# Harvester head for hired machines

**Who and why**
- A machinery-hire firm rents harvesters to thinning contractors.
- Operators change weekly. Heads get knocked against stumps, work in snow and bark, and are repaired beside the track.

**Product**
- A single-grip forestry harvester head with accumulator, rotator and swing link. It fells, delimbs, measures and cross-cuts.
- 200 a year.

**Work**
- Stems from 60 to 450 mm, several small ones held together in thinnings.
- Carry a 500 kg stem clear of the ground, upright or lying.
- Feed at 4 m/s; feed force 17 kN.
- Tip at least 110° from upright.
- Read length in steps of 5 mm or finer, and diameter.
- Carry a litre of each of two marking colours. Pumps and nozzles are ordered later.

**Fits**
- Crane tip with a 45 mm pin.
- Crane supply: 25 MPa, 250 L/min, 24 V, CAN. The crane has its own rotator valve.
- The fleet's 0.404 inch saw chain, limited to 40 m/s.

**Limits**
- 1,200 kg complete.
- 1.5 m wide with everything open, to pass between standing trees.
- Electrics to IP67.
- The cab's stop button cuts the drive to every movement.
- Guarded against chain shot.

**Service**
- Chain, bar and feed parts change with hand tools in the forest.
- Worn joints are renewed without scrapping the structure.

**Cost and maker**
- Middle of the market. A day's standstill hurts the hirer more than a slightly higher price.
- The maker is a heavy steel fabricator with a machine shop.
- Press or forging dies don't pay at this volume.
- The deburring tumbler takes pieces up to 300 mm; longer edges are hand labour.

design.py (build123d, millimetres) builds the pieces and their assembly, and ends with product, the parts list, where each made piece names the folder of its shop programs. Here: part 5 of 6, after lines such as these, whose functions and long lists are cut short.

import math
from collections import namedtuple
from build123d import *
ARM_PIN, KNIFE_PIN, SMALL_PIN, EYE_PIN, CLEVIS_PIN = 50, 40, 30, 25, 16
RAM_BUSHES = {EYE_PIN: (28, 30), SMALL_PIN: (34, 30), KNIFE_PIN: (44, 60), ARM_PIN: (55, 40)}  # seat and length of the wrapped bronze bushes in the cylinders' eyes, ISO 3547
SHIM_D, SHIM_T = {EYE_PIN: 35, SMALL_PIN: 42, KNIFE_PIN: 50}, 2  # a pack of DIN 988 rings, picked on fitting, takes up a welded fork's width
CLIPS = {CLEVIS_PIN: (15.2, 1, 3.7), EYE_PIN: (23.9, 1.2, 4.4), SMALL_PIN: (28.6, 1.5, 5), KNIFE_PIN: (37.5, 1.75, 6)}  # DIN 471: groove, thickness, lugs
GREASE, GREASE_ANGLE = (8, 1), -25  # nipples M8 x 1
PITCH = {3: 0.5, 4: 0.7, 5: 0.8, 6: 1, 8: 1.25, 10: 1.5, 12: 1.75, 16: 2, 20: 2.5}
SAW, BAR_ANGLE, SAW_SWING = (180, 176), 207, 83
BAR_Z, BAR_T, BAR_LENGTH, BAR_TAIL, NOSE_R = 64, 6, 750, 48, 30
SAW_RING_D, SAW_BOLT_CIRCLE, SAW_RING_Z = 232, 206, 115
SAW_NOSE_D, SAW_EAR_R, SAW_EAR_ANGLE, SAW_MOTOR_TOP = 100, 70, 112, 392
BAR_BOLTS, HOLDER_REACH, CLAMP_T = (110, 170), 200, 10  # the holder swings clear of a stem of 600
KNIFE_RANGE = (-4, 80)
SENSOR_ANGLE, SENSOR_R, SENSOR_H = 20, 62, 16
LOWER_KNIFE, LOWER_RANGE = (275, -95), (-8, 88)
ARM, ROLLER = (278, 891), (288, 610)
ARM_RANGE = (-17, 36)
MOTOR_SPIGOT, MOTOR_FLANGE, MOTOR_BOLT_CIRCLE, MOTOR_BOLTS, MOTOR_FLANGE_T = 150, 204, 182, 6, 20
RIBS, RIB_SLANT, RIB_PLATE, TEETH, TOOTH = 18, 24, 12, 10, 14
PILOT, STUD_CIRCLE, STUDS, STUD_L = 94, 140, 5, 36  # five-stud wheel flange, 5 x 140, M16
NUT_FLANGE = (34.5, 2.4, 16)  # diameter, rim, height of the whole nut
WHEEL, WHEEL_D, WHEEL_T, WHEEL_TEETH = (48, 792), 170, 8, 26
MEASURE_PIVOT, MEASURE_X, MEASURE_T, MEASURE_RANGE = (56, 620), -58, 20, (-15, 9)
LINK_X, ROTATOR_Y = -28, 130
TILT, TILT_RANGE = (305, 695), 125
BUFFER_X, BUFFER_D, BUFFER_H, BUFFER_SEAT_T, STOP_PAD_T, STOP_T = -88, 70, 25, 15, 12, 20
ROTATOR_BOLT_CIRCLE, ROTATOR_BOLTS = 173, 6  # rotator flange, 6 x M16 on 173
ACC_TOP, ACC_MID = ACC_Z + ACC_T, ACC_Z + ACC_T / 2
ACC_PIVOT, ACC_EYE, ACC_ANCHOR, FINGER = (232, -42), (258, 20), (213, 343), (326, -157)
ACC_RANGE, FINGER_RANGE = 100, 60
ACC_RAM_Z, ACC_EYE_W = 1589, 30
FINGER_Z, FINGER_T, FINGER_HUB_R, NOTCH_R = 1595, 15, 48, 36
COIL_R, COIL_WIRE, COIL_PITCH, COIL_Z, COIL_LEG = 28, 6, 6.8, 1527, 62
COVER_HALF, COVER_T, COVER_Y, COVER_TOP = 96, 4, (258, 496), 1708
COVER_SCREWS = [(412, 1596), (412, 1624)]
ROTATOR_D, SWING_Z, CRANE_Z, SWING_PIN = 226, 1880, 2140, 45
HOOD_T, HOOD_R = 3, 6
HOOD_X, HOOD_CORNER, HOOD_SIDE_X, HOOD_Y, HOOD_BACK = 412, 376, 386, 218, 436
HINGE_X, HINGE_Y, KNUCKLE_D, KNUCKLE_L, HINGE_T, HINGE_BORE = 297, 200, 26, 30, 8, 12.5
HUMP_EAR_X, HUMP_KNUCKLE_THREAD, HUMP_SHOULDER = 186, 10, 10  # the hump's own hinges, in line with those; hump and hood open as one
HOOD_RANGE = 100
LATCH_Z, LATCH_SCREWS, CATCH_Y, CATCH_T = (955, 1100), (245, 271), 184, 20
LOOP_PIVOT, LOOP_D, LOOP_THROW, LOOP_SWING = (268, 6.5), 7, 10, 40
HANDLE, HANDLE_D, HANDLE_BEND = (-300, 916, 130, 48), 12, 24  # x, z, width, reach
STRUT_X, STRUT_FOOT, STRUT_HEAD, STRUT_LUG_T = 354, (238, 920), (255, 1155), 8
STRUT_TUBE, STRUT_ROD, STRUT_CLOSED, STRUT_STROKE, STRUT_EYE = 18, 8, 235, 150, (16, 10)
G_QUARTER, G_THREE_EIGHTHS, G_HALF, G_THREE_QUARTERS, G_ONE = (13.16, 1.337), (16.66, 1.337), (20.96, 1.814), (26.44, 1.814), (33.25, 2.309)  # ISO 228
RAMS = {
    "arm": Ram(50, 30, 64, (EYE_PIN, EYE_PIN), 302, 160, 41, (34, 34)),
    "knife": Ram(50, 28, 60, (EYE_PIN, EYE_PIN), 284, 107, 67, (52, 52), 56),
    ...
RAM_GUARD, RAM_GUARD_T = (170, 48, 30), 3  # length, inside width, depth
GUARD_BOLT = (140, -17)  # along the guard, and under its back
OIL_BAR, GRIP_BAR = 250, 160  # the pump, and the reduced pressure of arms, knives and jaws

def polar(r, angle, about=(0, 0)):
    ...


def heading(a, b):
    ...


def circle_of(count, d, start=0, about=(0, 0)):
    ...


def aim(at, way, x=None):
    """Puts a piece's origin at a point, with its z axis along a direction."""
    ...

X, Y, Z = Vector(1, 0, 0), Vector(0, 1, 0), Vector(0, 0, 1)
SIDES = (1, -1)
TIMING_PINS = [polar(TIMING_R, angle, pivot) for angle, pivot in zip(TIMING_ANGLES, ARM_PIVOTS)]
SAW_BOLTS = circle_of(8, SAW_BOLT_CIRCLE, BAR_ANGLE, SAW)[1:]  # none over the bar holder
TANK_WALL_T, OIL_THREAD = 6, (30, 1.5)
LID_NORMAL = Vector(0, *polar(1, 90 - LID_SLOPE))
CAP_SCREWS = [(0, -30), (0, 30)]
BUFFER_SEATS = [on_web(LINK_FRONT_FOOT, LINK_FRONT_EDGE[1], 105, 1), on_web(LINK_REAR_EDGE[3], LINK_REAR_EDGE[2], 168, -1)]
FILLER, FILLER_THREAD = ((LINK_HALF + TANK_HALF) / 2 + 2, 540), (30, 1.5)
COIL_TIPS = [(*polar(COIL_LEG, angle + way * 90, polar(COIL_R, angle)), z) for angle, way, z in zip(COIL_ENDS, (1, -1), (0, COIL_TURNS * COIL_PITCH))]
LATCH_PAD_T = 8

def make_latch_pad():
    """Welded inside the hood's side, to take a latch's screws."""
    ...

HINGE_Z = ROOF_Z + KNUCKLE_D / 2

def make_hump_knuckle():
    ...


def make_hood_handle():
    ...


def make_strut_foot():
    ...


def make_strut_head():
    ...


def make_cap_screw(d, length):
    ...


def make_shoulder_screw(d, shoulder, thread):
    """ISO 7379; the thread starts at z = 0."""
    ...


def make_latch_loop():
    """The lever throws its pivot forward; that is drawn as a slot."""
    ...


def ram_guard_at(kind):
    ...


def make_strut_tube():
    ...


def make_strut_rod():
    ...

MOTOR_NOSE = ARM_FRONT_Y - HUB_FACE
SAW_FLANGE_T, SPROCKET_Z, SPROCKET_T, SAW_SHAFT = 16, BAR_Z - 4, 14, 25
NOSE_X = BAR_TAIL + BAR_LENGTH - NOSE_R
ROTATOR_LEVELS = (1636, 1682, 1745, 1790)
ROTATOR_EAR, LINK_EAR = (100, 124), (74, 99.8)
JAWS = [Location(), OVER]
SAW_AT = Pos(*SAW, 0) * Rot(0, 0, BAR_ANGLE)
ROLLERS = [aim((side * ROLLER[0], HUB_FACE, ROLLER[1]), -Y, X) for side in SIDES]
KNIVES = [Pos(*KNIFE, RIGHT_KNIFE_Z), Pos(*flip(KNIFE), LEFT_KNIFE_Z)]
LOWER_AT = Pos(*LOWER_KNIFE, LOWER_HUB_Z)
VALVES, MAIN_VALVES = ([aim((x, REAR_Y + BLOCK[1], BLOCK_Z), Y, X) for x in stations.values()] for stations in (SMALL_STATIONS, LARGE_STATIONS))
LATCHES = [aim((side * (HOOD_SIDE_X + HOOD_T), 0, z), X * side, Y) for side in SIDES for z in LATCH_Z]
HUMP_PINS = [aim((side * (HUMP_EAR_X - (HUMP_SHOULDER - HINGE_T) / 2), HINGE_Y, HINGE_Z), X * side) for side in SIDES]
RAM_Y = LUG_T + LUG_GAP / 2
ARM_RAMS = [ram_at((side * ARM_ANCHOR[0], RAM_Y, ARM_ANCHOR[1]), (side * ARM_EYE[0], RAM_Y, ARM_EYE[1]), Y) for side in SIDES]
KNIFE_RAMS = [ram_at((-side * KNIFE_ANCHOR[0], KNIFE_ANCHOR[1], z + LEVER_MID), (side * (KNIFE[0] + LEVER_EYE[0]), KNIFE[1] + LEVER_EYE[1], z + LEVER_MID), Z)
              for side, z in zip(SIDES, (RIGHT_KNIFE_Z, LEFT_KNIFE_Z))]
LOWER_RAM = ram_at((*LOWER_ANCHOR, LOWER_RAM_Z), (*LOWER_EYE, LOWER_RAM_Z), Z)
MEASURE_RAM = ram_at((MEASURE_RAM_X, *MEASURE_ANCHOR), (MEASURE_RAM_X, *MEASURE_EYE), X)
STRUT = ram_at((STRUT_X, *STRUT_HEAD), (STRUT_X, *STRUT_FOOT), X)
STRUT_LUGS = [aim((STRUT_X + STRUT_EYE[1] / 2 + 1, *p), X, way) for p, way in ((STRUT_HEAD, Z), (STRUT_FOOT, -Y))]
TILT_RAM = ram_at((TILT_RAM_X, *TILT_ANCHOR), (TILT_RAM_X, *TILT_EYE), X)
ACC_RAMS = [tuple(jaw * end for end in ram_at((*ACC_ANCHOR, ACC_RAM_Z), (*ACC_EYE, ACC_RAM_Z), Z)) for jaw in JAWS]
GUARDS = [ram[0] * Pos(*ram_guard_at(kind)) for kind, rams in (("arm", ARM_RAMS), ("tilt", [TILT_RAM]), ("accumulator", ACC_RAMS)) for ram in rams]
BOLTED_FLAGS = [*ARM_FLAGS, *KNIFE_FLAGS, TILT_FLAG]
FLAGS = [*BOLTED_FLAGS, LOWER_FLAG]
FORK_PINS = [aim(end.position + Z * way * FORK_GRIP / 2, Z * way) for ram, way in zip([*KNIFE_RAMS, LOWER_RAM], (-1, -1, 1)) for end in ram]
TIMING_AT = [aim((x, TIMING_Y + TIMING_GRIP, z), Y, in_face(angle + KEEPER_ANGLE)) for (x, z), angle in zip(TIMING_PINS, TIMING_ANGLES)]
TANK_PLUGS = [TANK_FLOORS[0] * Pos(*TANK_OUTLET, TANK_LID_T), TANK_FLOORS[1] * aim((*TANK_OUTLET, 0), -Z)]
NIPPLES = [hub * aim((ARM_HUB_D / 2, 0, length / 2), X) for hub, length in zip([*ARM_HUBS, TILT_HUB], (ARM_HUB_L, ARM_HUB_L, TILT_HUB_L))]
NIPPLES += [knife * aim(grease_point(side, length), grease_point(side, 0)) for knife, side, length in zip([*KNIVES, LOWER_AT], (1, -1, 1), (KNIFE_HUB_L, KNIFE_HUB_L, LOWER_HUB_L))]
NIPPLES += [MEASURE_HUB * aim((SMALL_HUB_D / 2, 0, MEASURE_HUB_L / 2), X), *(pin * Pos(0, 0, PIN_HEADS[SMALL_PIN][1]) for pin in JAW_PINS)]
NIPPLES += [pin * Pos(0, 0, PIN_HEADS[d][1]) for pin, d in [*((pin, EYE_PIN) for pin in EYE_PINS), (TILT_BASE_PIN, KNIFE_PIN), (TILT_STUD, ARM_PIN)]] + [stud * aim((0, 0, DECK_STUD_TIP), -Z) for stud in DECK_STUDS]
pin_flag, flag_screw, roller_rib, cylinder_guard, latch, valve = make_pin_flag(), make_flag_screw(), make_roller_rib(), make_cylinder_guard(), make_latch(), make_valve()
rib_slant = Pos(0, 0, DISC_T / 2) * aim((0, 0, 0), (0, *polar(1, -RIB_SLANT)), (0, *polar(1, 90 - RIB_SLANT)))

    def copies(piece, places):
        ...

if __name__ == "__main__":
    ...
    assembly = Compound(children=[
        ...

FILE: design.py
        *copies(make_hump_knuckle(), [pin * Pos(0, 0, -KNUCKLE_L) for pin in HUMP_PINS]),  # Hump knuckle
        *copies(make_shoulder_screw(12, HUMP_SHOULDER, 16), HUMP_PINS),  # Hump screw
        *copies(latch, LATCHES),  # Latch
        *copies(make_latch_loop(), LATCHES),  # Latch loop
        *copies(make_cap_screw(6, 25), [place * Pos(y, 0, 13) for place in LATCHES for y in LATCH_SCREWS]),  # Latch screw
        *copies(make_latch_pad(), [place * Pos(0, 0, -HOOD_T - LATCH_PAD_T) for place in LATCHES]),  # Latch pad
        Pos(HANDLE[0], HOOD_BACK + HOOD_T, HANDLE[1]) * make_hood_handle(),  # Hood handle-1
        STRUT_LUGS[0] * make_strut_head(),  # Strut head-1
        STRUT_LUGS[1] * make_strut_foot(),  # Strut foot-1
        STRUT[0] * make_strut_tube(),  # Strut tube-1
        STRUT[1] * make_strut_rod(),  # Strut rod-1
        *copies(make_shoulder_screw(10, 12, STRUT_LUG_T), [aim(lug.position, -X) for lug in STRUT_LUGS]),  # Strut screw
    ])

    def made(material, finish, *names, **more):
        return {name: {"folder": name.lower().replace(" ", "_"), "material": material, "finish": finish, **more} for name in names}

    def bought(title, finish, grams, material="steel", **more):
        return {"bought": title, "material": material, "finish": finish, "grams": grams, **more}

    def standard(title):
        return {"bought": title, "finish": "blackened steel"}

    def thread(d, a, b, male=False, pitch=None):
        return {"male": male, "d": d, "pitch": pitch or PITCH[d], "from": list(a), "to": list(b)}

    def cylinder(name, kind, barrel_grams, rod_grams):
        ram = RAMS[kind]
        pins = " and ".join(map(str, sorted(set(ram.pins))))
        title = f"hydraulic cylinder {ram.bore}/{ram.rod} x {ram.stroke}, cushioned, {'fork' if ram.throat else 'eye'} ends for {pins} mm pins, {OIL_BAR} bar"
        x, _, z = ram_guard_at(kind)
        tapped = [thread(8, (x + GUARD_BOLT[0], side * RAM_GUARD[1] / 2, z + GUARD_BOLT[1]), (x + GUARD_BOLT[0], side * 2, z + GUARD_BOLT[1])) for side in SIDES if not ram.throat]
        return {f"{name} cylinder": bought(title, GREY, barrel_grams, threads=tapped), f"{name} rod": bought(title, "chrome", rod_grams, "steel, hard chromed")}

    PLATE, WEAR, SHAFT = "structural steel S355", "wear steel 450 HB", "alloy steel 42CrMo4"
    BLACK, GREY, RED, WORN = "#26272b paint", "#4a4947 paint", "#b5182b paint", "#77787a paint"
    SWING_UNIT = "swing damper link with disc brakes, 45 mm pins, 400 N m"
    ROTATOR_UNIT = "rotator: hydraulic vane motor 2500 N m at 250 bar, 120 kN, flange 6 x M16 and 2 dowels"
    FEED_UNIT = "hydraulic wheel motor 500 cm3, 250 bar, 2000 N m, 250 rpm, flange 5 x 140"
    SAW_UNIT = "harvester saw unit with feed cylinder, chain tensioner, oiler and home sensor"
    SAW_MOTOR = "bent-axis hydraulic saw motor with long shaft, 19 cm3, 250 bar, 76 N m, 9000 rpm"
    BAR_UNIT = "harvester guide bar 750 mm, 15 mm mount, with nose sprocket"
    LATCH_UNIT = "heavy over-centre toggle latch with safety catch, 190 mm"
    STRUT_UNIT = f"gas spring {STRUT_ROD}/{STRUT_TUBE} with eyes, stroke {STRUT_STROKE}, 120 N, damped"
    WHEEL_BEARING, SAW_BEARING_UNIT = "deep groove ball bearing 6205-2RS, 25 x 52 x 15", "deep groove ball bearing 6007-2Z, 35 x 62 x 14"
    ANGLE_UNIT = "magnetic angle sensor 5 V, 0.5 to 4.5 V out"

    pieces = {
        **made(PLATE, GREY, "Front plate", "Top plate", "Pivot pad", "Knife post", "Anchor lug", "Knife bracket", "Pin flag", "Lower pin flag", "Latch catch", "Box deck", "Box front", "Box back", "Box skirt", "Box post", "Nose guard", "Oil tank wall", "Tank end",
               "Lower lever", "Cylinder guard", "Roller disc", "Roller ring", "Roller rear ring", "Eye lug", "Post boss", "Clip guard", "Shoulder lug", "Post tab"),
        **made(PLATE, WORN, "Upper wear rib", "Lower wear rib", "Flap", "Box lid"),
        **made(PLATE, BLACK, "Back plate", "Shelf", "Right column side", "Left column side", "Anchor web", "Lug block", "Tilt beam", "Tank bulkhead", "Inner shield", "Outer shield", "Knife boss", "Knife anchor", "Flank plate", "Hinge knuckle", "Tilt lug", "Ram side lug", "Outer lug", "Bracket web", "Bracket wall", "Lower anchor", "Anchor foot", "Anchor guard", "Module tray",
               "Motor cap wall", "Motor cap lid", "Arm hub", "Motor plate", "Arm back", "Right arm band", "Left arm band", "Arm web", "Arm guard", "Timing lever", "Timing link", "Measuring arm", "Measuring hub", "Wheel axle", "Spring bridge", "Bridge lug",
               "Sensor tab", "Sensor guard", "Upright stop", "Tilted stop", "Stop pad", "Hose bracket", "Hose clamp", "Box gusset", "Strut foot", "Hump knuckle",
               "Accumulator spacer", "Accumulator deck", "Deck hub", "Deck rib", "Jaw plate", "Jaw web", "Long eye boss", "Short eye boss", "Finger", "Finger hub", "Valve cover", "Valve cover end"),
        **made(PLATE, RED, "Link head", "Link cheek", "Link back", "Link front", "Link lid", "Tilt hub", "Right tank wall", "Left tank wall", "Tank lid", "Tank floor", "Shield boss", "Tank shield", "Shield rail", "Hinge leaf", "Stud socket", "Buffer seat", "Hood handle", "Strut head", "Hump ear", "Sling eye"),
        **made("mild steel S235", RED, "Hood roof", "Hood back", "Hood side", "Hood floor", "Hood chin", "Chin cheek", "Hood hump", "Hump cheek", "Latch pad"),
        **made(PLATE, "zinc steel", "Wheel hub", "Wheel cap"),
        **made(WEAR, GREY, "Roller rib", "Box floor"),
        **made(WEAR, "zinc steel", "Wheel disc", "Bar clamp"),
        **made(SHAFT, WORN, "Top knife", "Right knife", "Left knife", "Lower knife"),
        **made(SHAFT, "blackened steel", "Arm pin", "Tilt pin", "Knife pin", "Lower knife pin", "Eye pin", "Fork pin", "Timing pin", "Jaw pin", "Measuring pin", "Tilt base pin", "Clevis pin", "Tilt stud", "Deck stud"),
        **made("phosphor bronze", "bronze", "Large bush", "Knife bush", "Small bush"),
        **made("ductile iron", "blackened steel", "Manifold"),
        **made("aluminium 6061-T6", "anodised aluminium", "Module case", "Module lid"),
        **made("foam", "black rubber", "Module gasket"),
        **made("FR4", "green", "Control board"),
        **cylinder("Arm", "arm", 4300, 1900),
        **cylinder("Knife", "knife", 2700, 1700),
        **cylinder("Lower knife", "lower", 2800, 1700),
        **cylinder("Measuring", "measuring", 750, 400),
        **cylinder("Tilt", "tilt", 7600, 3800),
        **cylinder("Accumulator", "accumulator", 4200, 1300),
        "Crane pin": bought(SWING_UNIT, BLACK, 6000),
        "Swing link": bought(SWING_UNIT, BLACK, 22000, "cast steel"),
        "Rotator housing": bought(ROTATOR_UNIT, BLACK, 36000),
        "Rotator shaft": bought(ROTATOR_UNIT, BLACK, 14000, threads=[thread(16, (*p, ACC_TOP), (*p, ACC_TOP + 30)) for p in circle_of(ROTATOR_BOLTS, ROTATOR_BOLT_CIRCLE, 30)]),
        "Rotator pin": bought("hardened link pin 45 x 248, both ends tapped M12", "steel", 3000, threads=[thread(12, (0, 0, side * ROTATOR_EAR[1]), (0, 0, side * (ROTATOR_EAR[1] - 30))) for side in SIDES]),
        "Pin cap": bought("end washer 13.5 x 72 x 5", BLACK, 150),
        "Hose coupling": bought("four-line hydraulic coupling plate, 250 bar", "zinc steel", 3000),
        "Feed motor": bought(FEED_UNIT, BLACK, 24000, "cast iron"),
        "Feed shaft": bought(FEED_UNIT, GREY, 7000, threads=[thread(16, (*p, MOTOR_NOSE + STUD_L), (*p, MOTOR_NOSE + 4), True) for p in circle_of(STUDS, STUD_CIRCLE, 18)]),
        "Saw unit": bought(SAW_UNIT, BLACK, 18000),
        "Saw swivel": bought(SAW_UNIT, BLACK, 7500, threads=[thread(12, (x, 0, BAR_Z + BAR_T), (x, 0, 92)) for x in BAR_BOLTS]),
        "Saw motor": bought(SAW_MOTOR, BLACK, 10500, "cast iron", threads=[thread(8, (*p, SAW_MOTOR_TOP), (*p, SAW_MOTOR_TOP - 16)) for p in CAP_SCREWS]),
        "Saw shaft": bought(SAW_MOTOR, "steel", 1000, threads=[thread(8, (0, 0, SPROCKET_Z + 0.5), (0, 0, SPROCKET_Z + 22))]),
        "Sprocket": bought("rim sprocket for 0.404 inch saw chain, 13 teeth, keyed bore 25", "blackened steel", 400),
        "Sprocket washer": bought("large washer 9 x 44 x 3", "zinc steel", 34),
        "Saw bar": bought(BAR_UNIT, BLACK, 3000),
        "Nose wheel": bought(BAR_UNIT, "steel", 40),
        "Saw chain": bought("harvester saw chain 0.404 inch, 2.0 mm gauge, 40 m/s", "steel", 650),

        "Finger spring": bought("torsion spring, wire 6, outside 62, 9 turns, wound 40 degrees further than it sits", "blackened steel", 380, "spring steel"),
        "Valve": bought("proportional 4/3 spool valve ISO 4401-03 (NG6), 60 l/min, 2 solenoids 24 V 20 W, 250 bar", BLACK, 2100),
        "Main valve": bought("pilot-operated proportional 4/3 spool valve ISO 4401-07 (NG16), 250 l/min, 2 pilot solenoids 24 V 20 W, 250 bar", BLACK, 8500, "cast iron"),
        "Accumulator valve": bought("4/3 solenoid valve with reducing valve on a subplate, 24 V 20 W, 250 bar", BLACK, 8500,
                                    threads=[thread(10, (side * COVER_HALF, y, z - ACC_TOP), (side * (COVER_HALF - 20), y, z - ACC_TOP)) for side in SIDES for y, z in COVER_SCREWS]),
        **{name: bought(title, "zinc steel", grams, threads=[thread(size[0], (0, 0, -depth), (0, 0, 0), True, size[1])]) for name, title, grams, size, depth in (
            ("Hose end", "adaptor G 1/4 and hose end with swivel nut, 250 bar", 55, G_QUARTER, 10), ("Motor hose end", "adaptor G 3/4 and hose end with swivel nut, 250 bar", 200, G_THREE_QUARTERS, 14),
            ("Banjo end", "double banjo hose end G 3/8, 250 bar", 150, G_THREE_EIGHTHS, 11), ("Oil outlet", "hose end G 1/2", 100, G_HALF, 12), *((name, "screw plug G 1/4 with seal", 30, G_QUARTER, 8) for name in ("Tank plug", "Lid plug")))},
        "Supply end": bought("banjo hose end G 1, 250 bar", "zinc steel", 560, threads=[thread(G_ONE[0], (0, 0, -16), (0, 0, 0), True, G_ONE[1])]),
        "Gallery plug": bought("screw plug G 1 with seal", "zinc steel", 230, threads=[thread(G_ONE[0], (0, 0, -16), (0, 0, 0), True, G_ONE[1])]),
        "Cable gland": bought("brass cable gland M16 x 1.5", "nickel", 30, "brass", threads=[thread(16, (0, 0, -8), (0, 0, 0), True, 1.5)]),
        "Grease nipple": bought("cone grease nipple, M8 x 1", "zinc steel", 4, threads=[thread(GREASE[0], (0, 0, -5.5), (0, 0, 0), True, GREASE[1])]),
        "Filler cap": bought("tank filler cap M30 x 1.5, with seal", "#b5182b plastic", 45, "PA6-GF30", threads=[thread(FILLER_THREAD[0], (0, 0, -6), (0, 0, 0), True, FILLER_THREAD[1])]),
        "Oil cap": bought("vented tank filler cap M30 x 1.5, with seal and check valve", "brass", 180, "brass", threads=[thread(OIL_THREAD[0], (0, 0, -6), (0, 0, 0), True, OIL_THREAD[1])]),
        "Latch": bought(LATCH_UNIT, "zinc steel", 520),
        "Latch loop": bought(LATCH_UNIT, "zinc steel", 110),
        "Eye bush": bought("wrapped composite bush 25 x 28 x 25", "tin-plated steel", 23, "mild steel strip with sintered bronze and PTFE lining"),
        "Clevis bush": bought("wrapped composite bush 16 x 18 x 20", "tin-plated steel", 8, "mild steel strip with sintered bronze and PTFE lining"),
        "Hinge bush": bought("wrapped composite bush 12 x 14 x 8", "tin-plated steel", 3, "mild steel strip with sintered bronze and PTFE lining"),
        "Hinge bolt": bought("hexagon bolt ISO 4014 M12 x 90 with plain shank, class 10.9", "blackened steel", 96, threads=[thread(12, (0, 0, -90), (0, 0, -60), True)]),
        **{name: bought(f"wrapped bronze bush {d} x {RAM_BUSHES[d][0]} x {RAM_BUSHES[d][1]}, with grease pockets", "bronze", grams, "phosphor bronze") for name, d, grams in (
            ("Arm eye bush", EYE_PIN, 32), ("Jaw eye bush", SMALL_PIN, 52), ("Tilt base bush", KNIFE_PIN, 135), ("Tilt eye bush", ARM_PIN, 140))},
        **{name: bought(f"pack of shim rings DIN 988 {d} x {SHIM_D[d]}, 0.5 to 3.5 thick", "steel", grams) for name, d, grams in (("Small shim", EYE_PIN, 7), ("Medium shim", SMALL_PIN, 11), ("Large shim", KNIFE_PIN, 11))},
        "Stud washer": bought("hardened washer DIN 6340 17 x 45 x 6", "blackened steel", 64),
        "Wheel nut": bought("wheel nut with flange DIN 6923 M16, class 10", "zinc steel", 52, threads=[thread(16, (0, 0, 0), (0, 0, NUT_FLANGE[2]))]),
        "Wheel seal": bought("radial shaft seal DIN 3760 AS 30 x 47 x 7, NBR", "black rubber", 16, "NBR rubber"),
        "Buffer": bought(f"rubber buffer {BUFFER_D} x {BUFFER_H} with stud M12, polyurethane 90 Shore A", "black rubber", 220, "polyurethane rubber", threads=[thread(12, (0, 0, 1 - BUFFER_SEAT_T), (0, 0, 0), True)]),
        "Strut tube": bought(STRUT_UNIT, BLACK, 130),
        "Strut rod": bought(STRUT_UNIT, "chrome", 90),
        "Strut screw": bought("shoulder screw ISO 7379 10 x 12, M8", "blackened steel", 20, threads=[thread(8, (0, 0, -STRUT_LUG_T), (0, 0, 0), True)]),
        "Hump screw": bought("shoulder screw ISO 7379 12 x 10, M10", "blackened steel", 34, threads=[thread(HUMP_KNUCKLE_THREAD, (0, 0, -16), (0, 0, 0), True)]),
        "Flag dowel": bought("spring pin ISO 8752 8 x 16", "blackened steel", 4, "spring steel"),
        "Diameter sensor": bought(ANGLE_UNIT, "black plastic", 40, "aluminium", threads=[thread(5, (SENSOR_R + r, 0, 0), (SENSOR_R + r, 0, SENSOR_H)) for r in (-7, 9)]),
        "Right knife scale": bought("magnetic scale strip 10 x 2 x 68", "black plastic", 6, "bonded ferrite"),
        "Left knife scale": bought("magnetic scale strip 10 x 2 x 71", "black plastic", 6, "bonded ferrite"),
        "Magnet ring": bought("multipole magnet ring 100 x 72 x 3, 64 pole pairs", "black plastic", 42, "bonded ferrite"),
        "Length sensor": bought("two-channel Hall sensor M12 x 1, 24 V", "nickel", 40, "brass", threads=[thread(12, (0, 0, -25), (0, 0, 0), True, 1)]),
        "Tilt switch": bought("inductive proximity sensor M12 x 1, non-flush, range 4 mm, 24 V", "nickel", 35, "brass", threads=[thread(12, (0, 0, -22), (0, 0, 0), True, 1)]),
        "Bearing inner ring": bought(WHEEL_BEARING, "steel", 40),
        "Bearing outer ring": bought(WHEEL_BEARING, "steel", 90),
        "Saw bearing inner ring": bought(SAW_BEARING_UNIT, "steel", 55),
        "Saw bearing outer ring": bought(SAW_BEARING_UNIT, "steel", 105),
        **{name: bought(f"shaft circlip DIN 471 {d} x {CLIPS[d][1]}, groove {CLIPS[d][0]} x {CLIPS[d][1] + 0.1:.3g}", "blackened steel", grams, "spring steel", flexible=True) for name, d, grams in (("Clevis circlip", CLEVIS_PIN, 1), ("Small circlip", EYE_PIN, 2), ("Medium circlip", SMALL_PIN, 3), ("Large circlip", KNIFE_PIN, 6))},
        # Screws from M8 up are of class 10.9, and all that have no nut go in with thread locker
        **{name: standard(title) for name, title in {
            "Cap bolt": "ISO4017 M12x25", "Lock screw": "ISO4762 M8x10", "Rotator screw": "ISO4762 M16x200", "Shield bolt": "ISO4017 M12x20", "Spring peg": "ISO4762 M12x35", "Accumulator valve screw": "ISO4762 M10x100", "Cover bolt": "ISO4017 M10x20",
            "Saw unit screw": "ISO4762 M12x60", "Saw motor screw": "ISO4762 M12x30", "Sprocket bolt": "ISO4017 M8x20", "Bar screw": "ISO4762 M12x35", "Motor cap bolt": "ISO4017 M8x16",
            "Top knife screw": "ISO4762 M16x40", "Post screw": "ISO4762 M20x75", "Sensor screw": "ISO4762 M5x30", "Motor screw": "ISO4762 M12x35", "Wheel screw": "ISO4762 M6x30",
            "Bridge screw": "ISO4762 M8x20", "Guard bolt": "ISO4017 M8x16", "Flag screw": "ISO10642 M12x30", "Flag bolt": "ISO4017 M12x25", "Manifold screw": "ISO4762 M10x100", "Valve screw": "ISO4762 M5x30",
            "Main valve screw": "ISO4762 M10x50", "Main valve side screw": "ISO4762 M6x45", "Stud screw": "ISO4762 M16x200", "Stud bolt": "ISO4017 M16x30", "Flange dowel": "ISO2338 16x50",
            "Keeper screw": "ISO7380 M8x12", "Clamp screw": "ISO4762 M10x50", "Post side screw": "ISO4762 M12x25", "Sensor guard screw": "ISO4762 M10x25",
            "Board screw": "ISO4762 M3x6", "Module screw": "ISO4762 M4x12", "Hinge nut": "ISO7040 M12", "Latch screw": "ISO4762 M6x25"}.items()},
    }

    def each(name, *numbers):
        return [f"{name}-{k}" for k in numbers or (1,)]

    def span(name, first, last):
        return each(name, *range(first, last + 1))

    def ones(*names):
        return [f"{name}-1" for name in names]

    def twos(*names):
        return [copy for name in names for copy in each(name, 1, 2)]

    def nth(k, *names):
        return [f"{name}-{k}" for name in names]

    def group(name, k, size):
        """The k-th set of so many copies."""
        return span(name, (k - 1) * size + 1, k * size)

    def guard_set(k):
        return [f"Cylinder guard-{k}", *group("Guard bolt", k, 2)]

    def flag_set(k):
        if k > len(BOLTED_FLAGS):
            return [f"Flag dowel-{k}", "Lower pin flag-1", *each("Flag screw", k, k + 1)]
        return nth(k, "Flag dowel", "Pin flag", "Flag screw", "Flag bolt")

    HANDS = ((1, "right", 1), (2, "left", -1))
    COLUMN_SIDES = ones("Right column side", "Left column side")
    UPPER_FRAME = [*COLUMN_SIDES, *ones("Front plate", "Back plate", "Lug block", "Tilt beam", "Top plate", "Shelf", "Upper wear rib", "Lower wear rib", "Knife post", "Inner shield", "Tilt lug", "Ram side lug", "Outer lug", "Knife bracket", "Bracket web", "Bracket wall", "Module tray",
                                         "Post boss", "Post side screw", "Shoulder lug", "Sensor tab", "Sensor guard", "Upright stop", "Tilted stop", "Hose bracket", "Hose clamp", "Strut foot"), "Strut screw-2",
                   *twos("Hump knuckle", "Hump screw", "Clip guard", "Sensor guard screw", "Stop pad", "Clamp screw", "Anchor web", "Pivot pad", "Knife boss", "Knife anchor", "Outer shield", "Anchor lug", "Flank plate", "Flap"), *span("Latch catch", 1, 4), *span("Hinge knuckle", 1, 4)]
    SAW_BOX = twos("Box gusset", "Lid plug") + ones("Post tab", "Oil outlet", "Box floor", "Box deck", "Box front", "Box back", "Box skirt", "Oil tank wall", "Box lid", "Box post", "Nose guard", "Lower anchor", "Anchor foot", "Anchor guard", "Tank bulkhead", "Tank end", "Oil cap")
    HOOD = [*ones("Hood roof", "Hood back", "Hood chin", "Hood hump", "Hood handle", "Strut head", "Strut screw"), *twos("Hood side", "Hood floor", "Chin cheek", "Hump cheek", "Hinge leaf", "Hump ear"), *span("Hinge bush", 1, 4), *span("Latch", 1, 4), *span("Latch screw", 1, 8), *span("Latch pad", 1, 4)]
    VALVE_BANK = [*span("Valve", 1, len(VALVES)), *span("Main valve", 1, len(MAIN_VALVES))]
    VALVE_BOLTS = [*span("Valve screw", 1, 4 * len(VALVES)), *span("Main valve screw", 1, 4 * len(MAIN_VALVES)), *span("Main valve side screw", 1, 2 * len(MAIN_VALVES))]
    LOWER_ENDS, UPPER_ENDS = [*span("Hose end", 1, 6), *span("Motor hose end", 1, 6)], span("Banjo end", 1, 4)
    CONTROLS = [*ones("Manifold", "Module case", "Control board", "Module gasket", "Module lid", "Tilt switch"), *span("Manifold screw", 1, 4), *VALVE_BANK, *VALVE_BOLTS, *LOWER_ENDS, *UPPER_ENDS,
                *twos("Supply end", "Gallery plug", "Diameter sensor"), *span("Board screw", 1, 4), *span("Module screw", 1, 8), *span("Cable gland", 1, 4), *span("Sensor screw", 1, 4)]

    bodies = {
        "crane": ones("Crane pin", "Hose coupling"),
        "swing link": ones("Swing link"),
        "rotator": [*ones("Rotator housing", "Rotator pin"), *twos("Pin cap", "Cap bolt")],
        "tilt link": [*ones("Rotator shaft", "Link head", "Link back", "Link front", "Link lid", "Sling eye", "Tilt hub", "Stud socket", "Tilt stud", "Stud screw", "Right tank wall", "Left tank wall", "Accumulator spacer", "Accumulator deck", "Accumulator valve", "Valve cover", "Valve cover end"),
                      *twos("Buffer seat", "Buffer", "Filler cap", "Tank plug", "Deck rib", "Stud washer", "Stud bolt"), *span("Flange dowel", 1, 4),
                      *twos("Link cheek", "Tank lid", "Tank floor", "Tank shield", "Shield rail", "Deck hub", "Deck stud", "Accumulator valve screw"), *span("Rotator screw", 1, ROTATOR_BOLTS), *span("Shield boss", 1, 4), *span("Shield bolt", 1, 4), *span("Cover bolt", 1, 4),
                      *each("Large bush", 5, 6), *each("Small bush", 1, 2, 5, 6), *each("Medium circlip", 7, 8), *each("Grease nipple", 3, 19, 20, 21)],
        "frame": [*UPPER_FRAME, *SAW_BOX, *CONTROLS, *ones("Saw unit", "Saw motor", "Motor cap wall", "Motor cap lid", "Top knife", "Post screw", "Lower knife pin", "Tilt pin", "Tilt base pin", "Measuring pin", "Spring bridge", "Bridge lug", "Clevis bush", "Large shim", "Large circlip"),
                  *twos("Saw motor screw", "Motor cap bolt", "Top knife screw", "Knife pin", "Arm pin", "Hinge bolt", "Hinge nut"), *span("Saw unit screw", 1, len(SAW_BOLTS)), *span("Bridge screw", 1, 4), *(copy for k in range(1, 7) for copy in flag_set(k)),
                  *each("Eye pin", 1, 3), *each("Small circlip", 1, 3), *each("Small shim", 1, 3), "Medium shim-7", "Medium circlip-9", *each("Lock screw", 7, 8, 9, 11), *each("Grease nipple", 14, 16, 18), *each("Eye bush", 1, 3, 5)],
        "hood": HOOD,
        **{f"latch loop {k}": nth(k, "Latch loop") for k in range(1, 5)},
        "strut tube": ones("Strut tube"),
        "strut rod": ones("Strut rod"),
        "tilt barrel": [*ones("Tilt cylinder", "Tilt base bush"), *guard_set(3)],
        "tilt rod": ones("Tilt rod", "Tilt eye bush"),
        "measuring arm barrel": ones("Measuring cylinder", "Clevis pin", "Clevis circlip"),
        "measuring arm rod": ["Measuring rod-1", *nth(2, "Clevis pin", "Clevis circlip")],
        "lower knife": [*ones("Lower knife", "Lower lever"), *group("Knife bush", 3, 2), "Grease nipple-6", "Eye bush-6"],
        "timing link": ["Timing link-1", *each("Eye bush", 7, 8)],
        "measuring arm": [*ones("Measuring arm", "Measuring hub", "Wheel axle", "Length sensor"), *twos("Bearing inner ring"), *each("Small bush", 9, 10), "Small circlip-11", "Grease nipple-7", "Clevis bush-2"],
        "measuring wheel": [*ones("Wheel hub", "Wheel disc", "Wheel cap", "Magnet ring", "Wheel seal"), *twos("Bearing outer ring"), *span("Wheel screw", 1, 4)],
        "saw bar": [*ones("Saw swivel", "Saw bearing outer ring", "Saw bar", "Saw chain", "Bar clamp"), *twos("Bar screw")],
        "saw shaft": ones("Saw shaft", "Saw bearing inner ring", "Sprocket", "Sprocket washer", "Sprocket bolt"),
        "nose wheel": ones("Nose wheel"),
    }
    for k, (hand, name, n) in enumerate((("right", "Knife", 1), ("left", "Knife", 2), ("lower", "Lower knife", 1)), 1):
        bodies[f"{hand} knife barrel"] = [f"{name} cylinder-{n}", f"Fork pin-{2 * k - 1}", f"Small circlip-{2 * k + 3}"]
        bodies[f"{hand} knife rod"] = [f"{name} rod-{n}", f"Fork pin-{2 * k}", f"Small circlip-{2 * k + 4}"]
    for k, hand, _ in HANDS:
        bodies[f"{hand} knife"] = [*ones(f"{hand.title()} knife", f"{hand.title()} knife scale"), *group("Knife bush", k, 2), f"Grease nipple-{3 + k}", f"Eye bush-{2 * k}"]
        bodies[f"{hand} arm"] = [*nth(k, "Arm hub", "Motor plate", "Arm back", "Arm web", "Arm guard", "Timing pin", "Keeper screw", "Feed motor", "Grease nipple"), *group("Timing lever", k, 2), f"{hand.title()} arm band-1", *group("Eye lug", k, 2), *group("Large bush", k, 2),
                                 *group("Motor screw", k, MOTOR_BOLTS), *nth(2 * k, "Eye pin", "Small shim", "Small circlip"), f"Lock screw-{8 + 2 * k}", f"Grease nipple-{13 + 2 * k}"]
        bodies[f"{hand} roller"] = [*nth(k, "Feed shaft", "Roller disc", "Roller ring", "Roller rear ring"), *group("Roller rib", k, RIBS), *group("Wheel nut", k, STUDS)]
        bodies[f"{hand} arm barrel"] = [f"Arm cylinder-{k}", f"Arm eye bush-{2 * k - 1}", *guard_set(k)]
        bodies[f"{hand} arm rod"] = [f"Arm rod-{k}", f"Arm eye bush-{2 * k}"]
        bodies[f"{hand} jaw"] = [*group("Jaw plate", k, 2), *nth(k, "Jaw web", "Long eye boss", "Short eye boss", "Finger spring"), f"Spring peg-{2 * k - 1}", *group("Jaw pin", k, 3), *group("Lock screw", k, 3), *group("Medium circlip", k, 3),
                                 *group("Medium shim", k, 3), *span("Grease nipple", 5 + 3 * k, 7 + 3 * k)]
        bodies[f"{hand} finger"] = [*nth(k, "Finger", "Finger hub"), f"Spring peg-{2 * k}", *group("Small bush", 2 * k, 2)]
        bodies[f"{hand} jaw barrel"] = [f"Accumulator cylinder-{k}", f"Jaw eye bush-{2 * k - 1}", *guard_set(3 + k)]
        bodies[f"{hand} jaw rod"] = [f"Accumulator rod-{k}", f"Jaw eye bush-{2 * k}"]

    def join(kind, copy, *others):
        return [[copy, other, kind] for other in others]

    def weld(copy, *others):
        """MAG fillet and corner welds; those round the tanks are continuous, and close the corners' gaps."""
        return join("weld", copy, *others)

    CLIPPED = [*zip(span("Small circlip", 1, 11), [*span("Eye pin", 1, 4), *span("Fork pin", 1, 6), "Wheel axle-1"]), *zip(twos("Clevis circlip"), twos("Clevis pin")),
               *zip(span("Medium circlip", 1, 9), [*span("Jaw pin", 1, 6), *twos("Deck stud"), "Measuring pin-1"]), ones("Large circlip", "Tilt base pin")]
    BUSHED_EYES = ["Knife anchor-2", "Right knife-1", "Knife anchor-1", *ones("Left knife", "Lower anchor", "Lower lever", "Timing link", "Timing link")]
    joins = [
        *weld("Front plate-1", *COLUMN_SIDES, *twos("Pivot pad", "Anchor web"), *ones("Upper wear rib", "Lower wear rib", "Shelf", "Top plate", "Box deck")),
        *weld("Back plate-1", *COLUMN_SIDES, *twos("Knife anchor", "Flank plate"), *ones("Shelf", "Top plate", "Tilt lug", "Ram side lug", "Outer lug", "Lug block", "Tilt beam", "Module tray", "Box deck")),
        *weld("Front plate-1", *twos("Clip guard"), "Shoulder lug-1"), *weld("Knife post-1", "Post boss-1"), *weld("Top plate-1", "Sensor tab-1", *twos("Hump knuckle")),
        *weld("Back plate-1", *ones("Upright stop", "Tilted stop", "Hose bracket", "Strut foot")), *weld("Upright stop-1", "Stop pad-1"), *weld("Tilted stop-1", "Stop pad-2"), *weld("Tilt lug-1", "Hose bracket-1"),
        *(pair for gusset in twos("Box gusset") for pair in weld(gusset, *ones("Box floor", "Box back", "Box deck"))),
        *weld("Lug block-1", *ones("Ram side lug", "Outer lug")), *weld("Tilt beam-1", *ones("Ram side lug", "Tilt lug")), *weld("Anchor web-1", "Anchor lug-1"), *weld("Anchor web-2", "Anchor lug-2"),
        *weld("Top plate-1", *twos("Anchor lug", "Flap"), *span("Hinge knuckle", 1, 4), "Knife post-1", "Knife boss-2"),
        *weld("Shelf-1", *twos("Outer shield"), "Knife boss-1", "Inner shield-1"),
        *weld("Knife boss-1", "Knife anchor-1"), *weld("Knife boss-2", "Knife anchor-2"),
        *weld("Flank plate-1", *each("Latch catch", 1, 2)), *weld("Flank plate-2", *each("Latch catch", 3, 4)),
        *weld("Knife bracket-1", *ones("Right column side", "Bracket web", "Bracket wall")), *weld("Bracket web-1", "Front plate-1"), *weld("Bracket wall-1", *ones("Right column side", "Bracket web")),
        *weld("Box deck-1", *ones("Box front", "Box back", "Box skirt", "Oil tank wall", "Tank bulkhead", "Tank end", "Anchor foot", "Anchor guard", "Bracket web", "Bracket wall"), *COLUMN_SIDES),
        *weld("Box lid-1", *ones("Box front", "Box back", "Oil tank wall", "Tank bulkhead", "Tank end", "Left column side", "Back plate")), *weld("Box floor-1", *ones("Box back", "Box post", "Nose guard")), *weld("Box post-1", *ones("Box front", "Post tab")),
        *weld("Anchor foot-1", "Lower anchor-1"), *weld("Motor cap lid-1", "Motor cap wall-1"), *weld("Lower knife-1", "Lower lever-1"),
        *weld("Measuring arm-1", "Measuring hub-1", "Wheel axle-1"), *weld("Spring bridge-1", "Bridge lug-1"),
        *weld("Accumulator deck-1", *twos("Deck hub", "Deck rib")), *weld("Valve cover-1", "Valve cover end-1"),
        *weld("Hood roof-1", *ones("Hood back", "Hood hump", "Strut head"), *twos("Hood side", "Hump cheek", "Hinge leaf")), *weld("Hood back-1", *ones("Hood chin", "Hood handle"), *twos("Hood floor")), *weld("Hood chin-1", *twos("Chin cheek")),
        *weld("Hood hump-1", *twos("Hump ear")), *weld("Link back-1", "Sling eye-1"),
        *([eye, f"Hinge bush-{k}", "press"] for k, eye in enumerate(twos("Hinge leaf", "Hump ear"), 1)),
        *join("press", "Wheel axle-1", *twos("Bearing inner ring")), *join("press", "Wheel hub-1", *twos("Bearing outer ring")), *join("glue", "Wheel hub-1", "Magnet ring-1"), *join("glue", "Module case-1", "Module gasket-1"),
        *join("press", "Wheel hub-1", "Wheel seal-1"), *join("press", "Saw swivel-1", "Saw bearing outer ring-1"), *join("press", "Saw shaft-1", "Saw bearing inner ring-1"), *join("press", "Accumulator spacer-1", *span("Flange dowel", 1, 4)),
        *join("press", "Bridge lug-1", "Clevis bush-1"), *join("press", "Measuring arm-1", "Clevis bush-2"), *join("press", "Tilt cylinder-1", "Tilt base bush-1"), *join("press", "Tilt rod-1", "Tilt eye bush-1"),
        *([eye, f"Eye bush-{k}", "press"] for k, eye in enumerate(BUSHED_EYES, 1)),
        *([pin, f"Flag dowel-{k}", "press"] for k, pin in enumerate([*twos("Arm pin", "Knife pin"), *ones("Tilt pin", "Lower knife pin")], 1)),
        *join("press", "Tilt hub-1", *each("Large bush", 5, 6)), *join("press", "Measuring hub-1", *each("Small bush", 9, 10)), *join("press", "Lower knife-1", *group("Knife bush", 3, 2)),
        *([clip, pin, "snap"] for clip, pin in CLIPPED),
    ]
    for k, hand, _ in HANDS:
        band, tank, knife = f"{hand.title()} arm band-1", f"{hand.title()} tank wall-1", f"{hand.title()} knife-1"
        joins += [
            *weld(f"Link cheek-{k}", *ones("Link head", "Link back", "Link front", "Link lid", "Tilt hub", "Stud socket"), *twos("Buffer seat"), tank), *weld(f"Deck hub-{k}", f"Deck rib-{k}"),
            *weld(tank, *nth(k, "Tank lid", "Tank floor"), *group("Shield boss", k, 2)), *weld(f"Tank shield-{k}", f"Shield rail-{k}"), *weld(f"Hood side-{k}", *group("Latch pad", k, 2)),
            *weld(f"Jaw web-{k}", *group("Jaw plate", k, 2)), *weld(f"Jaw plate-{2 * k - 1}", f"Long eye boss-{k}"), *weld(f"Jaw plate-{2 * k}", f"Short eye boss-{k}"), *weld(f"Finger-{k}", f"Finger hub-{k}"),
            *weld(f"Arm hub-{k}", *nth(k, "Motor plate", "Arm back", "Arm web"), *group("Timing lever", k, 2)), *weld(band, *nth(k, "Motor plate", "Arm back", "Arm guard"), *group("Eye lug", k, 2)), *weld(f"Arm web-{k}", *nth(k, "Motor plate", "Arm back")),
            *(pair for rib in group("Roller rib", k, RIBS) for pair in weld(rib, *nth(k, "Roller disc", "Roller ring", "Roller rear ring"))),
            *join("press", f"Arm hub-{k}", *group("Large bush", k, 2)), *join("press", knife, *group("Knife bush", k, 2)), *join("glue", knife, f"{hand.title()} knife scale-1"),
            *([f"{name} {part}-{k}", bush, "press"] for name, bushes in (("Arm", "Arm eye bush"), ("Accumulator", "Jaw eye bush")) for part, bush in zip(("cylinder", "rod"), group(bushes, k, 2))),
            *join("press", f"Deck hub-{k}", *group("Small bush", 2 * k - 1, 2)), *join("press", f"Finger hub-{k}", *group("Small bush", 2 * k, 2)),
        ]

    def hinge(name, on, moves, at, axis, swing=None, **more):
        return {"name": name, "type": "hinge", "on": on, "moves": moves, "at": list(at), "axis": list(axis), **({"range": list(swing)} if swing else {}), **more}

    joints, loops, drives = [], [], []

    def telescope(name, ends, closed, stroke, base_on, link, barrel):
        """A barrel and its rod between two bodies; the linkage, not a stop, limits how far the barrel turns."""
        base, eye = (end.position for end in ends)
        pin, length = Plane(ends[0]).z_dir, (eye - base).length
        joints.append(hinge(f"{name} cylinder", base_on, barrel, base, pin, (-140, 140)))
        joints.append({"name": f"{name} stroke", "type": "slide", "on": barrel, "moves": f"{name} rod", "at": list(eye), "axis": list((eye - base).normalized()), "range": [round(closed - length, 1), round(closed + stroke - length, 1)]})
        loops.append({"between": [f"{name} rod", link], "at": list(eye), "axis": list(pin)})
        return base, eye, pin

    def ram(joint, kind, ends, base_on, link, barrel, rod_copy, speed):
        """A cylinder is rated by its push on the lever as drawn, though lever and pull differ along the range"""
        base, eye, pin = telescope(joint, ends, RAMS[kind].closed, RAMS[kind].stroke, base_on, link, f"{joint} barrel")
        pivot = next(Vector(j["at"]) for j in joints if j["name"] == joint)
        lever = abs((base - pivot).cross((eye - base).normalized()).dot(pin))
        push = (OIL_BAR if kind == "tilt" else GRIP_BAR) / 10 * math.pi / 4 * RAMS[kind].bore ** 2 * lever / 1000
        drives.append({"joint": joint, "by": [barrel, rod_copy], "rated": round(0.9 * push, -1), "peak": round(push, -1), "speed": speed})

    # The crane's tip isn't drawn, so swing and sway count from the plumb line; their brakes damp the swinging and hold only a small lean
    joints += [
        hinge("swing", "crane", "swing link", (LINK_X, ROTATOR_Y, CRANE_Z), X, (-30, 30), holds_by=ones("Crane pin", "Swing link")),
        hinge("sway", "swing link", "rotator", (LINK_X, ROTATOR_Y, SWING_Z), Y, (-25, 25), holds_by=ones("Swing link", "Rotator housing")),
        hinge("rotate", "rotator", "tilt link", (LINK_X, ROTATOR_Y, ROTATOR_LEVELS[0]), Z, (-155, 155)),
        hinge("tilt", "tilt link", "frame", (LINK_X, *TILT), X, (0, TILT_RANGE)),
        hinge("lower knife", "frame", "lower knife", LOWER_AT.position, Z, LOWER_RANGE),
        hinge("measuring arm", "frame", "measuring arm", (0, *MEASURE_PIVOT), -X, MEASURE_RANGE),
        hinge("measuring wheel", "measuring arm", "measuring wheel", (0, *WHEEL), X),
        hinge("saw swing", "frame", "saw bar", (*SAW, SAW_RING_Z), Z, (0, SAW_SWING)),
        hinge("saw drive", "frame", "saw shaft", (*SAW, SPROCKET_Z), Z),
        hinge("nose wheel", "saw bar", "nose wheel", (SAW_AT * Pos(NOSE_X, 0, BAR_Z)).position, Z),
    ]
    drives += [
        {"joint": "rotate", "by": ones("Rotator housing", "Rotator shaft"), "rated": 2250, "peak": 2500, "speed": 150},
        {"joint": "saw swing", "by": ones("Saw unit", "Saw swivel"), "rated": 300, "peak": 350, "speed": 70},
        {"joint": "saw drive", "by": ones("Saw motor", "Saw shaft"), "rated": 68, "peak": 76, "speed": 54000},
    ]
    ram("tilt", "tilt", TILT_RAM, "frame", "tilt link", "Tilt cylinder-1", "Tilt rod-1", 65)
    ram("lower knife", "lower", LOWER_RAM, "frame", "lower knife", "Lower knife cylinder-1", "Lower knife rod-1", 100)
    # The measuring cylinder is on the arms' valve: it presses the wheel on with 1.5 kN when they close, and draws it in when they open
    ram("measuring arm", "measuring", MEASURE_RAM, "frame", "measuring arm", "Measuring cylinder-1", "Measuring rod-1", 60)
    springs = []
    stops = [{"joint": "tilt", "at": at, "between": nth(k, "Buffer", "Stop pad")} for k, at in ((1, 0), (2, TILT_RANGE))]
    for k, hand, side in HANDS:
        jaw = JAWS[k - 1]
        finger_at = (jaw * Pos(*FINGER, FINGER_Z)).position
        joints += [
            hinge(f"{hand} knife", "frame", f"{hand} knife", KNIVES[k - 1].position, Z * -side, KNIFE_RANGE),
            hinge(f"{hand} arm", "frame", f"{hand} arm", (side * ARM[0], RAM_Y, ARM[1]), Y * -side, ARM_RANGE),
            hinge(f"{hand} roller", f"{hand} arm", f"{hand} roller", ROLLERS[k - 1].position, Y * -side),
            hinge(f"{hand} jaw", "tilt link", f"{hand} jaw", (jaw * Pos(*ACC_PIVOT, ACC_RAM_Z)).position, Z * -side, (0, ACC_RANGE)),
            hinge(f"{hand} finger", f"{hand} jaw", f"{hand} finger", finger_at, Z * -side, (0, FINGER_RANGE)),
        ]
        ram(f"{hand} knife", "knife", KNIFE_RAMS[k - 1], "frame", f"{hand} knife", f"Knife cylinder-{k}", f"Knife rod-{k}", 100)
        ram(f"{hand} arm", "arm", ARM_RAMS[k - 1], "frame", f"{hand} arm", f"Arm cylinder-{k}", f"Arm rod-{k}", 70)
        ram(f"{hand} jaw", "accumulator", ACC_RAMS[k - 1], "tilt link", f"{hand} jaw", f"Accumulator cylinder-{k}", f"Accumulator rod-{k}", 90)
        drives.append({"joint": f"{hand} roller", "by": nth(k, "Feed motor", "Feed shaft"), "rated": 1800, "peak": 1990, "speed": 1500})
        springs.append({"copy": f"Finger spring-{k}", **{end: [f"{hand} {body}", list((jaw * Pos(*FINGER, COIL_Z) * Pos(tip)).position)] for end, body, tip in zip(("from", "to"), ("jaw", "finger"), COIL_TIPS)}})
        stops += [{"joint": f"{hand} finger", "at": at, "between": nth(k, "Finger", "Jaw web")} for at in (0, FINGER_RANGE)]
    joints.append(hinge("timing link", "right arm", "timing link", TIMING_AT[0].position, Y, (-45, 45)))
    loops.append({"between": ["timing link", "left arm"], "at": list(TIMING_AT[1].position), "axis": list(Y)})
    drives = [drive for drive in drives if drive["joint"] != "left arm"]

    # The hood is opened with the head lying tilted, once its four latches are off
    released = {f"latch {k}.{way}": value for k in range(1, 5) for way, value in (("slide", LOOP_THROW), ("turn", LOOP_SWING))}
    joints.append(hinge("hood", "frame", "hood", (0, HINGE_Y, HINGE_Z), X, (0, HOOD_RANGE), after={"tilt": 90, "swing": 0, "sway": 0, **released}, holds_by=ones("Latch loop", "Latch catch")))
    telescope("strut", STRUT, STRUT_CLOSED, STRUT_STROKE, "hood", "frame", "strut tube")
    stops += [{"joint": "hood", "at": 0, "between": ones("Hood side", "Latch catch")}, {"joint": "hood", "at": HOOD_RANGE, "between": ones("Hinge leaf", "Top plate")}]
    for k, place in enumerate(LATCHES, 1):
        joints.append({"name": f"latch {k}", "type": "turn-slide", "on": "hood", "moves": f"latch loop {k}", "at": list((place * Pos(LOOP_PIVOT[0], 0, LOOP_PIVOT[1])).position), "axis": list(-Y), "about": list(Plane(place).y_dir),
                       "range": {"slide": [0, LOOP_THROW], "turn": [0, LOOP_SWING]}, "after": {f"latch {k}.slide": LOOP_THROW}, "holds_by": nth(k, "Latch", "Latch loop")})

    def put(names, way=None, travel=None):
        """One step; way is a direction, or several straight moves from the place outward."""
        step = {"put": [names] if isinstance(names, str) else names}
        if isinstance(way, list):
            return {**step, "path": [list(move) for move in way]}
        return {**step, "from": list(Vector(way).normalized()), "travel": travel} if way is not None else step

    def aside(name, *steps):
        return {"group": name, "steps": list(steps)}

    def greased(k):
        return put(f"Grease nipple-{k}", Plane(NIPPLES[k - 1]).z_dir, 60)

    def bushed(names, axis, travel=60):
        return [put(names[0], -axis, travel), put(names[1], axis, travel)]

    def flagged(k, pin, travel):
        out = Plane(FLAGS[k - 1]).z_dir
        return [put(pin, out, travel), *(put(copy, out, 60) for copy in flag_set(k))]

    def guarded(k):
        up, across = Plane(GUARDS[k - 1]).z_dir, Plane(GUARDS[k - 1]).y_dir
        return [put(f"Cylinder guard-{k}", up, 60), put(f"Guard bolt-{2 * k - 1}", across, 40), put(f"Guard bolt-{2 * k}", -across, 40)]

    order = [
        aside("column",
              put("Front plate-1"), put([*twos("Pivot pad", "Clip guard"), *ones("Upper wear rib", "Lower wear rib", "Shoulder lug")], -Y, 40), put(COLUMN_SIDES, Y, 40), put("Shelf-1", Y, 220),
              put("Knife boss-1", Z, 260), put("Knife anchor-1", Z, 260), put(["Inner shield-1", *twos("Outer shield")], Z, 260), put("Top plate-1", Z, 40),
              put("Knife boss-2", Y, 200), put("Knife anchor-2", Y, 140), put("Knife post-1", -Y, 100), put("Post boss-1", X, 60), put("Sensor tab-1", -Y, 120), put("Anchor web-1", X, 140), put("Anchor web-2", -X, 140), put("Anchor lug-1", X, 140), put("Anchor lug-2", -X, 140), put("Back plate-1", Y, 40),
              put("Flank plate-1", X, 80), put("Flank plate-2", -X, 80), put(each("Latch catch", 1, 2), X, 80), put(each("Latch catch", 3, 4), -X, 80), put("Flap-1", (1, 0, 1), 80), put("Flap-2", (-1, 0, 1), 80),
              put([*span("Hinge knuckle", 1, 4), *twos("Hump knuckle")], Z, 40), put("Ram side lug-1", Y, 40), put(ones("Lug block", "Tilt beam"), Y, 180), put(ones("Tilt lug", "Outer lug", "Module tray"), Y, 180), put("Bracket web-1", X, 380), put("Bracket wall-1", X, 380), put("Knife bracket-1", X, 380),
              put(ones("Upright stop", "Tilted stop", "Strut foot"), Y, 180), put(twos("Stop pad"), Y, 180), put("Hose bracket-1", -X, 160)),
        aside("saw box",
              put("Box deck-1"), put("Box skirt-1", Z, 330), put("Oil tank wall-1", Z, 40), put(ones("Anchor foot", "Anchor guard"), Z, 130), put("Lower anchor-1", Z, 110), put("Box back-1", (-1, 1, 0), 100), put("Box front-1", -Y, 300),
              put(ones("Tank bulkhead", "Tank end"), Z, 120), put("Box lid-1", Z, 120), put(twos("Box gusset"), -Z, 200), put("Box floor-1", -Z, 40), put("Box post-1", -Y, 80), put("Nose guard-1", -Y, 120), put("Post tab-1", [(6, 1, 0), (0, -80, 0)])),
        put("@saw box"), put("@column", Z, 160), put("Oil cap-1", LID_NORMAL, 60), put("Oil outlet-1", -Z, 60), put(twos("Lid plug"), Z, 60), put("Post side screw-1", X, 60),
        put("Eye bush-1", [(0, 0, 30), (0, 260, 0)]), put("Eye bush-3", [(0, 0, 30), (0, 260, 0)]), put("Eye bush-5", Z, 100),
        # Measuring unit
        aside("measuring wheel", put("Wheel hub-1"), put(ones("Magnet ring", "Wheel seal"), -X, 20), put(nth(1, "Bearing inner ring", "Bearing outer ring"), X, 50), put(nth(2, "Bearing inner ring", "Bearing outer ring"), X, 40)),
        aside("spring bridge", put("Spring bridge-1"), put("Bridge lug-1", -Y, 40), put("Clevis bush-1", X, 40)),
        aside("measuring unit",
              put("Measuring arm-1"), put("Measuring hub-1", -X, 140), put("Wheel axle-1", X, 140), *bushed(each("Small bush", 9, 10), X), put("Clevis bush-2", X, 40), greased(7), put("Length sensor-1", -X, 50),
              put("@measuring wheel", X, 120), put("Small circlip-11", X, 80), put("Wheel disc-1", X, 80), put("Wheel cap-1", X, 80), put(span("Wheel screw", 1, 4), X, 100),
              put(ones("Measuring cylinder", "Measuring rod"), Y, 100), put("@spring bridge", Y, 100), put(twos("Clevis pin"), X, 180), put(twos("Clevis circlip"), -X, 60)),
        put("@measuring unit", Y, 400), put("Measuring pin-1", X, 400), put("Lock screw-7", X, 400), put("Medium shim-7", -X, 400), put("Medium circlip-9", -X, 400), put(span("Bridge screw", 1, 4), Y, 200),
        # Knives
        put("Diameter sensor-1", [(0, 0, -44), (0, -260, 0)]), put("Diameter sensor-2", -Y, 260), put(each("Sensor screw", 1, 2), Z, 60), put(each("Sensor screw", 3, 4), -Z, 60), put("Sensor guard-1", -Y, 220), put(twos("Sensor guard screw"), -Y, 220),
        *(step for k, hand, _ in HANDS for step in (
            aside(f"{hand} knife", put(f"{hand.title()} knife-1"), *bushed(group("Knife bush", k, 2), Z), put(f"Eye bush-{2 * k}", Z, 120), greased(3 + k), put(f"{hand.title()} knife scale-1", Y, 80)),
            put(f"@{hand} knife", -Y, 400), *flagged(2 + k, f"Knife pin-{k}", 300))),
        put(nth(1, "Knife cylinder", "Knife rod"), Y, 300), put(twos("Fork pin"), [(0, 0, -58.5), (0, 260, 0)]), put(each("Small circlip", 5, 6), [(0, 0, 8), (0, 260, 0)]),
        put(nth(2, "Knife cylinder", "Knife rod"), Y, 300), put("Fork pin-3", [(0, 0, -120), (400, 0, 0)]), put("Fork pin-4", [(0, 0, -120), (-400, 0, 0)]), put(each("Small circlip", 7, 8), [(0, 0, 8), (0, 260, 0)]),
        put("Top knife-1", Z, 60), put([*twos("Top knife screw"), "Post screw-1"], Z, 140),
        # Saw
        put(ones("Saw unit", "Saw swivel"), [(0, 0, -30), (0, -800, 0)]), put(span("Saw unit screw", 1, len(SAW_BOLTS)), -Z, 220), put(ones("Saw bearing inner ring", "Saw bearing outer ring"), -Z, 120),
        put(ones("Saw motor", "Saw shaft"), [(0, 0, 62), (0, -28, 0), (0, 0, 100), (400, 0, 0)]), put(twos("Saw motor screw"), [(0, 0, 210), (400, 0, 0)]),
        put("Sprocket-1", -Z, 90), put("Sprocket washer-1", -Z, 90), put("Sprocket bolt-1", -Z, 90),
        put(ones("Saw bar", "Nose wheel"), [(0, 0, -20), (500, -800, 0)]), {"put": ["Saw chain-1"], "in_place": "wound"}, put("Bar clamp-1", [(0, 0, -20), (0, -500, 0)]), put(twos("Bar screw"), -Z, 100),
        put(ones("Lower knife cylinder", "Lower knife rod"), [(36, -50, 0), (200, 0, 0)]),
        aside("lower knife", put("Lower knife-1"), put("Lower lever-1", -Z, 80), *bushed(group("Knife bush", 3, 2), Z), put("Eye bush-6", -Z, 60), greased(6)),
        put("@lower knife", -Y, 400), *flagged(6, "Lower knife pin-1", 220), put(each("Fork pin", 5, 6), Z, 80), put(each("Small circlip", 9, 10), [(0, 0, -8), (200, -100, 0)]),
        aside("motor cap", put("Motor cap lid-1"), put("Motor cap wall-1", -Z, 40)), put("@motor cap", X, 300), put(twos("Motor cap bolt"), Z, 40),
    ]
    for k, hand, side in HANDS:
        flank = Vector(side, 0, 0.2)
        order += [
            aside(f"{hand} arm",
                  put(f"Motor plate-{k}"), put(f"Arm web-{k}", Y, 40), put(f"Arm back-{k}", Y, 40), put(f"Arm hub-{k}", Y, 200), put(f"{hand.title()} arm band-1", Y, 200), put(f"Arm guard-{k}", -Y, 40), put(group("Eye lug", k, 2), flank, 80),
                  *(put(lever, Y, 80) for lever in group("Timing lever", k, 2)), *bushed(group("Large bush", k, 2), Y, 80), greased(k), put(nth(k, "Feed motor", "Feed shaft"), -Y, 200), put(group("Motor screw", k, MOTOR_BOLTS), -Y, 240)),
            put(f"@{hand} arm", [(0, 0, -30) if side < 0 else (0, 0, -42), *([(70, 0, 0), (0, 0, -26)] if side > 0 else []), (side * 500, 0, 0)]), *flagged(k, f"Arm pin-{k}", 260),
        ]
    order += [aside("timing link", put("Timing link-1"), put(each("Eye bush", 7, 8), Y, 40)), put("@timing link", (*polar(1, heading(*TIMING_PINS))[:1], 0, polar(1, heading(*TIMING_PINS))[1]), 800), put(twos("Timing pin"), Y, 120), put(twos("Keeper screw"), Y, 120)]

    for k, hand, side in HANDS:
        ribs = group("Roller rib", k, RIBS)
        order += [
            aside(f"{hand} arm cylinder", put(nth(k, "Arm cylinder", "Arm rod")), put(group("Arm eye bush", k, 2), Y, 60), *guarded(k)),
            put(f"@{hand} arm cylinder", X * side, 160), put(group("Eye pin", k, 2), Y, 200), put([*each("Lock screw", 7 + 2 * k, 8 + 2 * k), *each("Grease nipple", 12 + 2 * k, 13 + 2 * k)], Y, 60),
            *(put(f"{name}-{2 * k - n}", [(0, -reach, 0), (side * 160, 0, 0)]) for name in ("Small shim", "Small circlip") for n, reach in ((1, 17), (0, 9))),
            aside(f"{hand} roller", put(f"Roller disc-{k}"), *(put(rib, Plane(ROLLERS[k - 1] * Rot(0, 0, 360 * n / RIBS) * rib_slant).x_dir, 260) for n, rib in enumerate(ribs)), put(f"Roller ring-{k}", -Y, 40), put(f"Roller rear ring-{k}", Y, 60)),
            put(f"@{hand} roller", -Y, 300), put(group("Wheel nut", k, STUDS), -Y, 200),
        ]
    order += [
        # Valves, module and hood
        aside("manifold", put("Manifold-1"), put(LOWER_ENDS, -Z, 60), put(UPPER_ENDS, Z, 60), put(twos("Supply end"), -X, 60), put(twos("Gallery plug"), X, 60)),
        aside("module", put("Module case-1"), put(each("Cable gland", 1, 2), X, 40), put(each("Cable gland", 3, 4), -X, 40), put("Control board-1", Z, 60), put(span("Board screw", 1, 4), Z, 60),
              put("Module gasket-1", Z, 20), put("Module lid-1", Z, 20), put(span("Module screw", 1, 4), Z, 30)),
        put("@module", Z, 200), put(span("Module screw", 5, 8), -Z, 40),
        put("@manifold", Y, 200), put(span("Manifold screw", 1, 4), Y, 200), put(VALVE_BANK, Y, 120), put(VALVE_BOLTS, Y, 120), put("Tilt switch-1", -X, 60), put("Hose clamp-1", Y, 80), put(twos("Clamp screw"), Y, 80),
        aside("hood", put("Hood roof-1"), put("Hood back-1", Y, 80), put("Hood side-1", -Y, 260), put("Hood side-2", -Y, 260), put(twos("Hood floor"), -Z, 40), put("Hood chin-1", -Y, 260), put(twos("Chin cheek"), -Y, 260),
              put("Hood hump-1", Z, 60), put("Hump cheek-1", X, 240), put("Hump cheek-2", -X, 240), put(twos("Hinge leaf", "Hump ear"), Z, 120), put(each("Hinge bush", 1, 3), X, 40), put(each("Hinge bush", 2, 4), -X, 40), put(span("Latch pad", 1, 4), -Y, 100),
              put("Hood handle-1", Y, 60), put("Strut head-1", -Y, 100), put(ones("Strut tube", "Strut rod"), -Y, 100), put("Strut screw-1", -X, 60)),
        put("@hood", [(0, 0, 3), (0, 300, 0)]), put("Strut screw-2", [(-30, 0, 0), (0, 0, -200)]), *(put(f"Hump screw-{k}", [(side * 30, 0, 0), (0, 0, 100)]) for k, _, side in HANDS), put("Hinge bolt-1", X, 160), put("Hinge bolt-2", -X, 160), put("Hinge nut-1", -X, 30), put("Hinge nut-2", X, 30),
        *(step for k, _, side in HANDS for step in (*(put(nth(n, "Latch", "Latch loop"), [(0, -12, 0), (side * 80, 0, 0)]) for n in (2 * k - 1, 2 * k)), put(group("Latch screw", k, 4), X * side, 80))),
        # Tilt link
        *(aside(f"{hand} shield", put(f"Tank shield-{k}"), put(f"Shield rail-{k}", Z, 60)) for k, hand, _ in HANDS),
        aside("tilt link",
              put("Link cheek-1"), put("Link head-1", -X, 240), put("Link back-1", -X, 240), put("Link front-1", -X, 240), put("Link lid-1", -X, 240), put("Link cheek-2", -X, 40), put("Tilt hub-1", X, 260), put("Sling eye-1", Y, 60),
              *(put(copy, Plane(seat).z_dir, 60) for k, seat in enumerate(BUFFER_SEATS, 1) for copy in nth(k, "Buffer seat", "Buffer")),
              *(step for k, hand, side in HANDS for step in (put(f"{hand.title()} tank wall-1", X * side, 80), put(f"Tank floor-{k}", -Z, 160), put(f"Tank lid-{k}", Z, 60), put(group("Shield boss", k, 2), X * side, 60),
                                                             put(f"@{hand} shield", X * side, 60), put(group("Shield bolt", k, 2), X * side, 60))),
              put("Stud socket-1", X, 340), *bushed(each("Large bush", 5, 6), X, 100), greased(3), put(twos("Filler cap"), Z, 100), *(put(f"Tank plug-{k}", Plane(plug).z_dir, 60) for k, plug in enumerate(TANK_PLUGS, 1))),
    ]
    jaw_steps = []
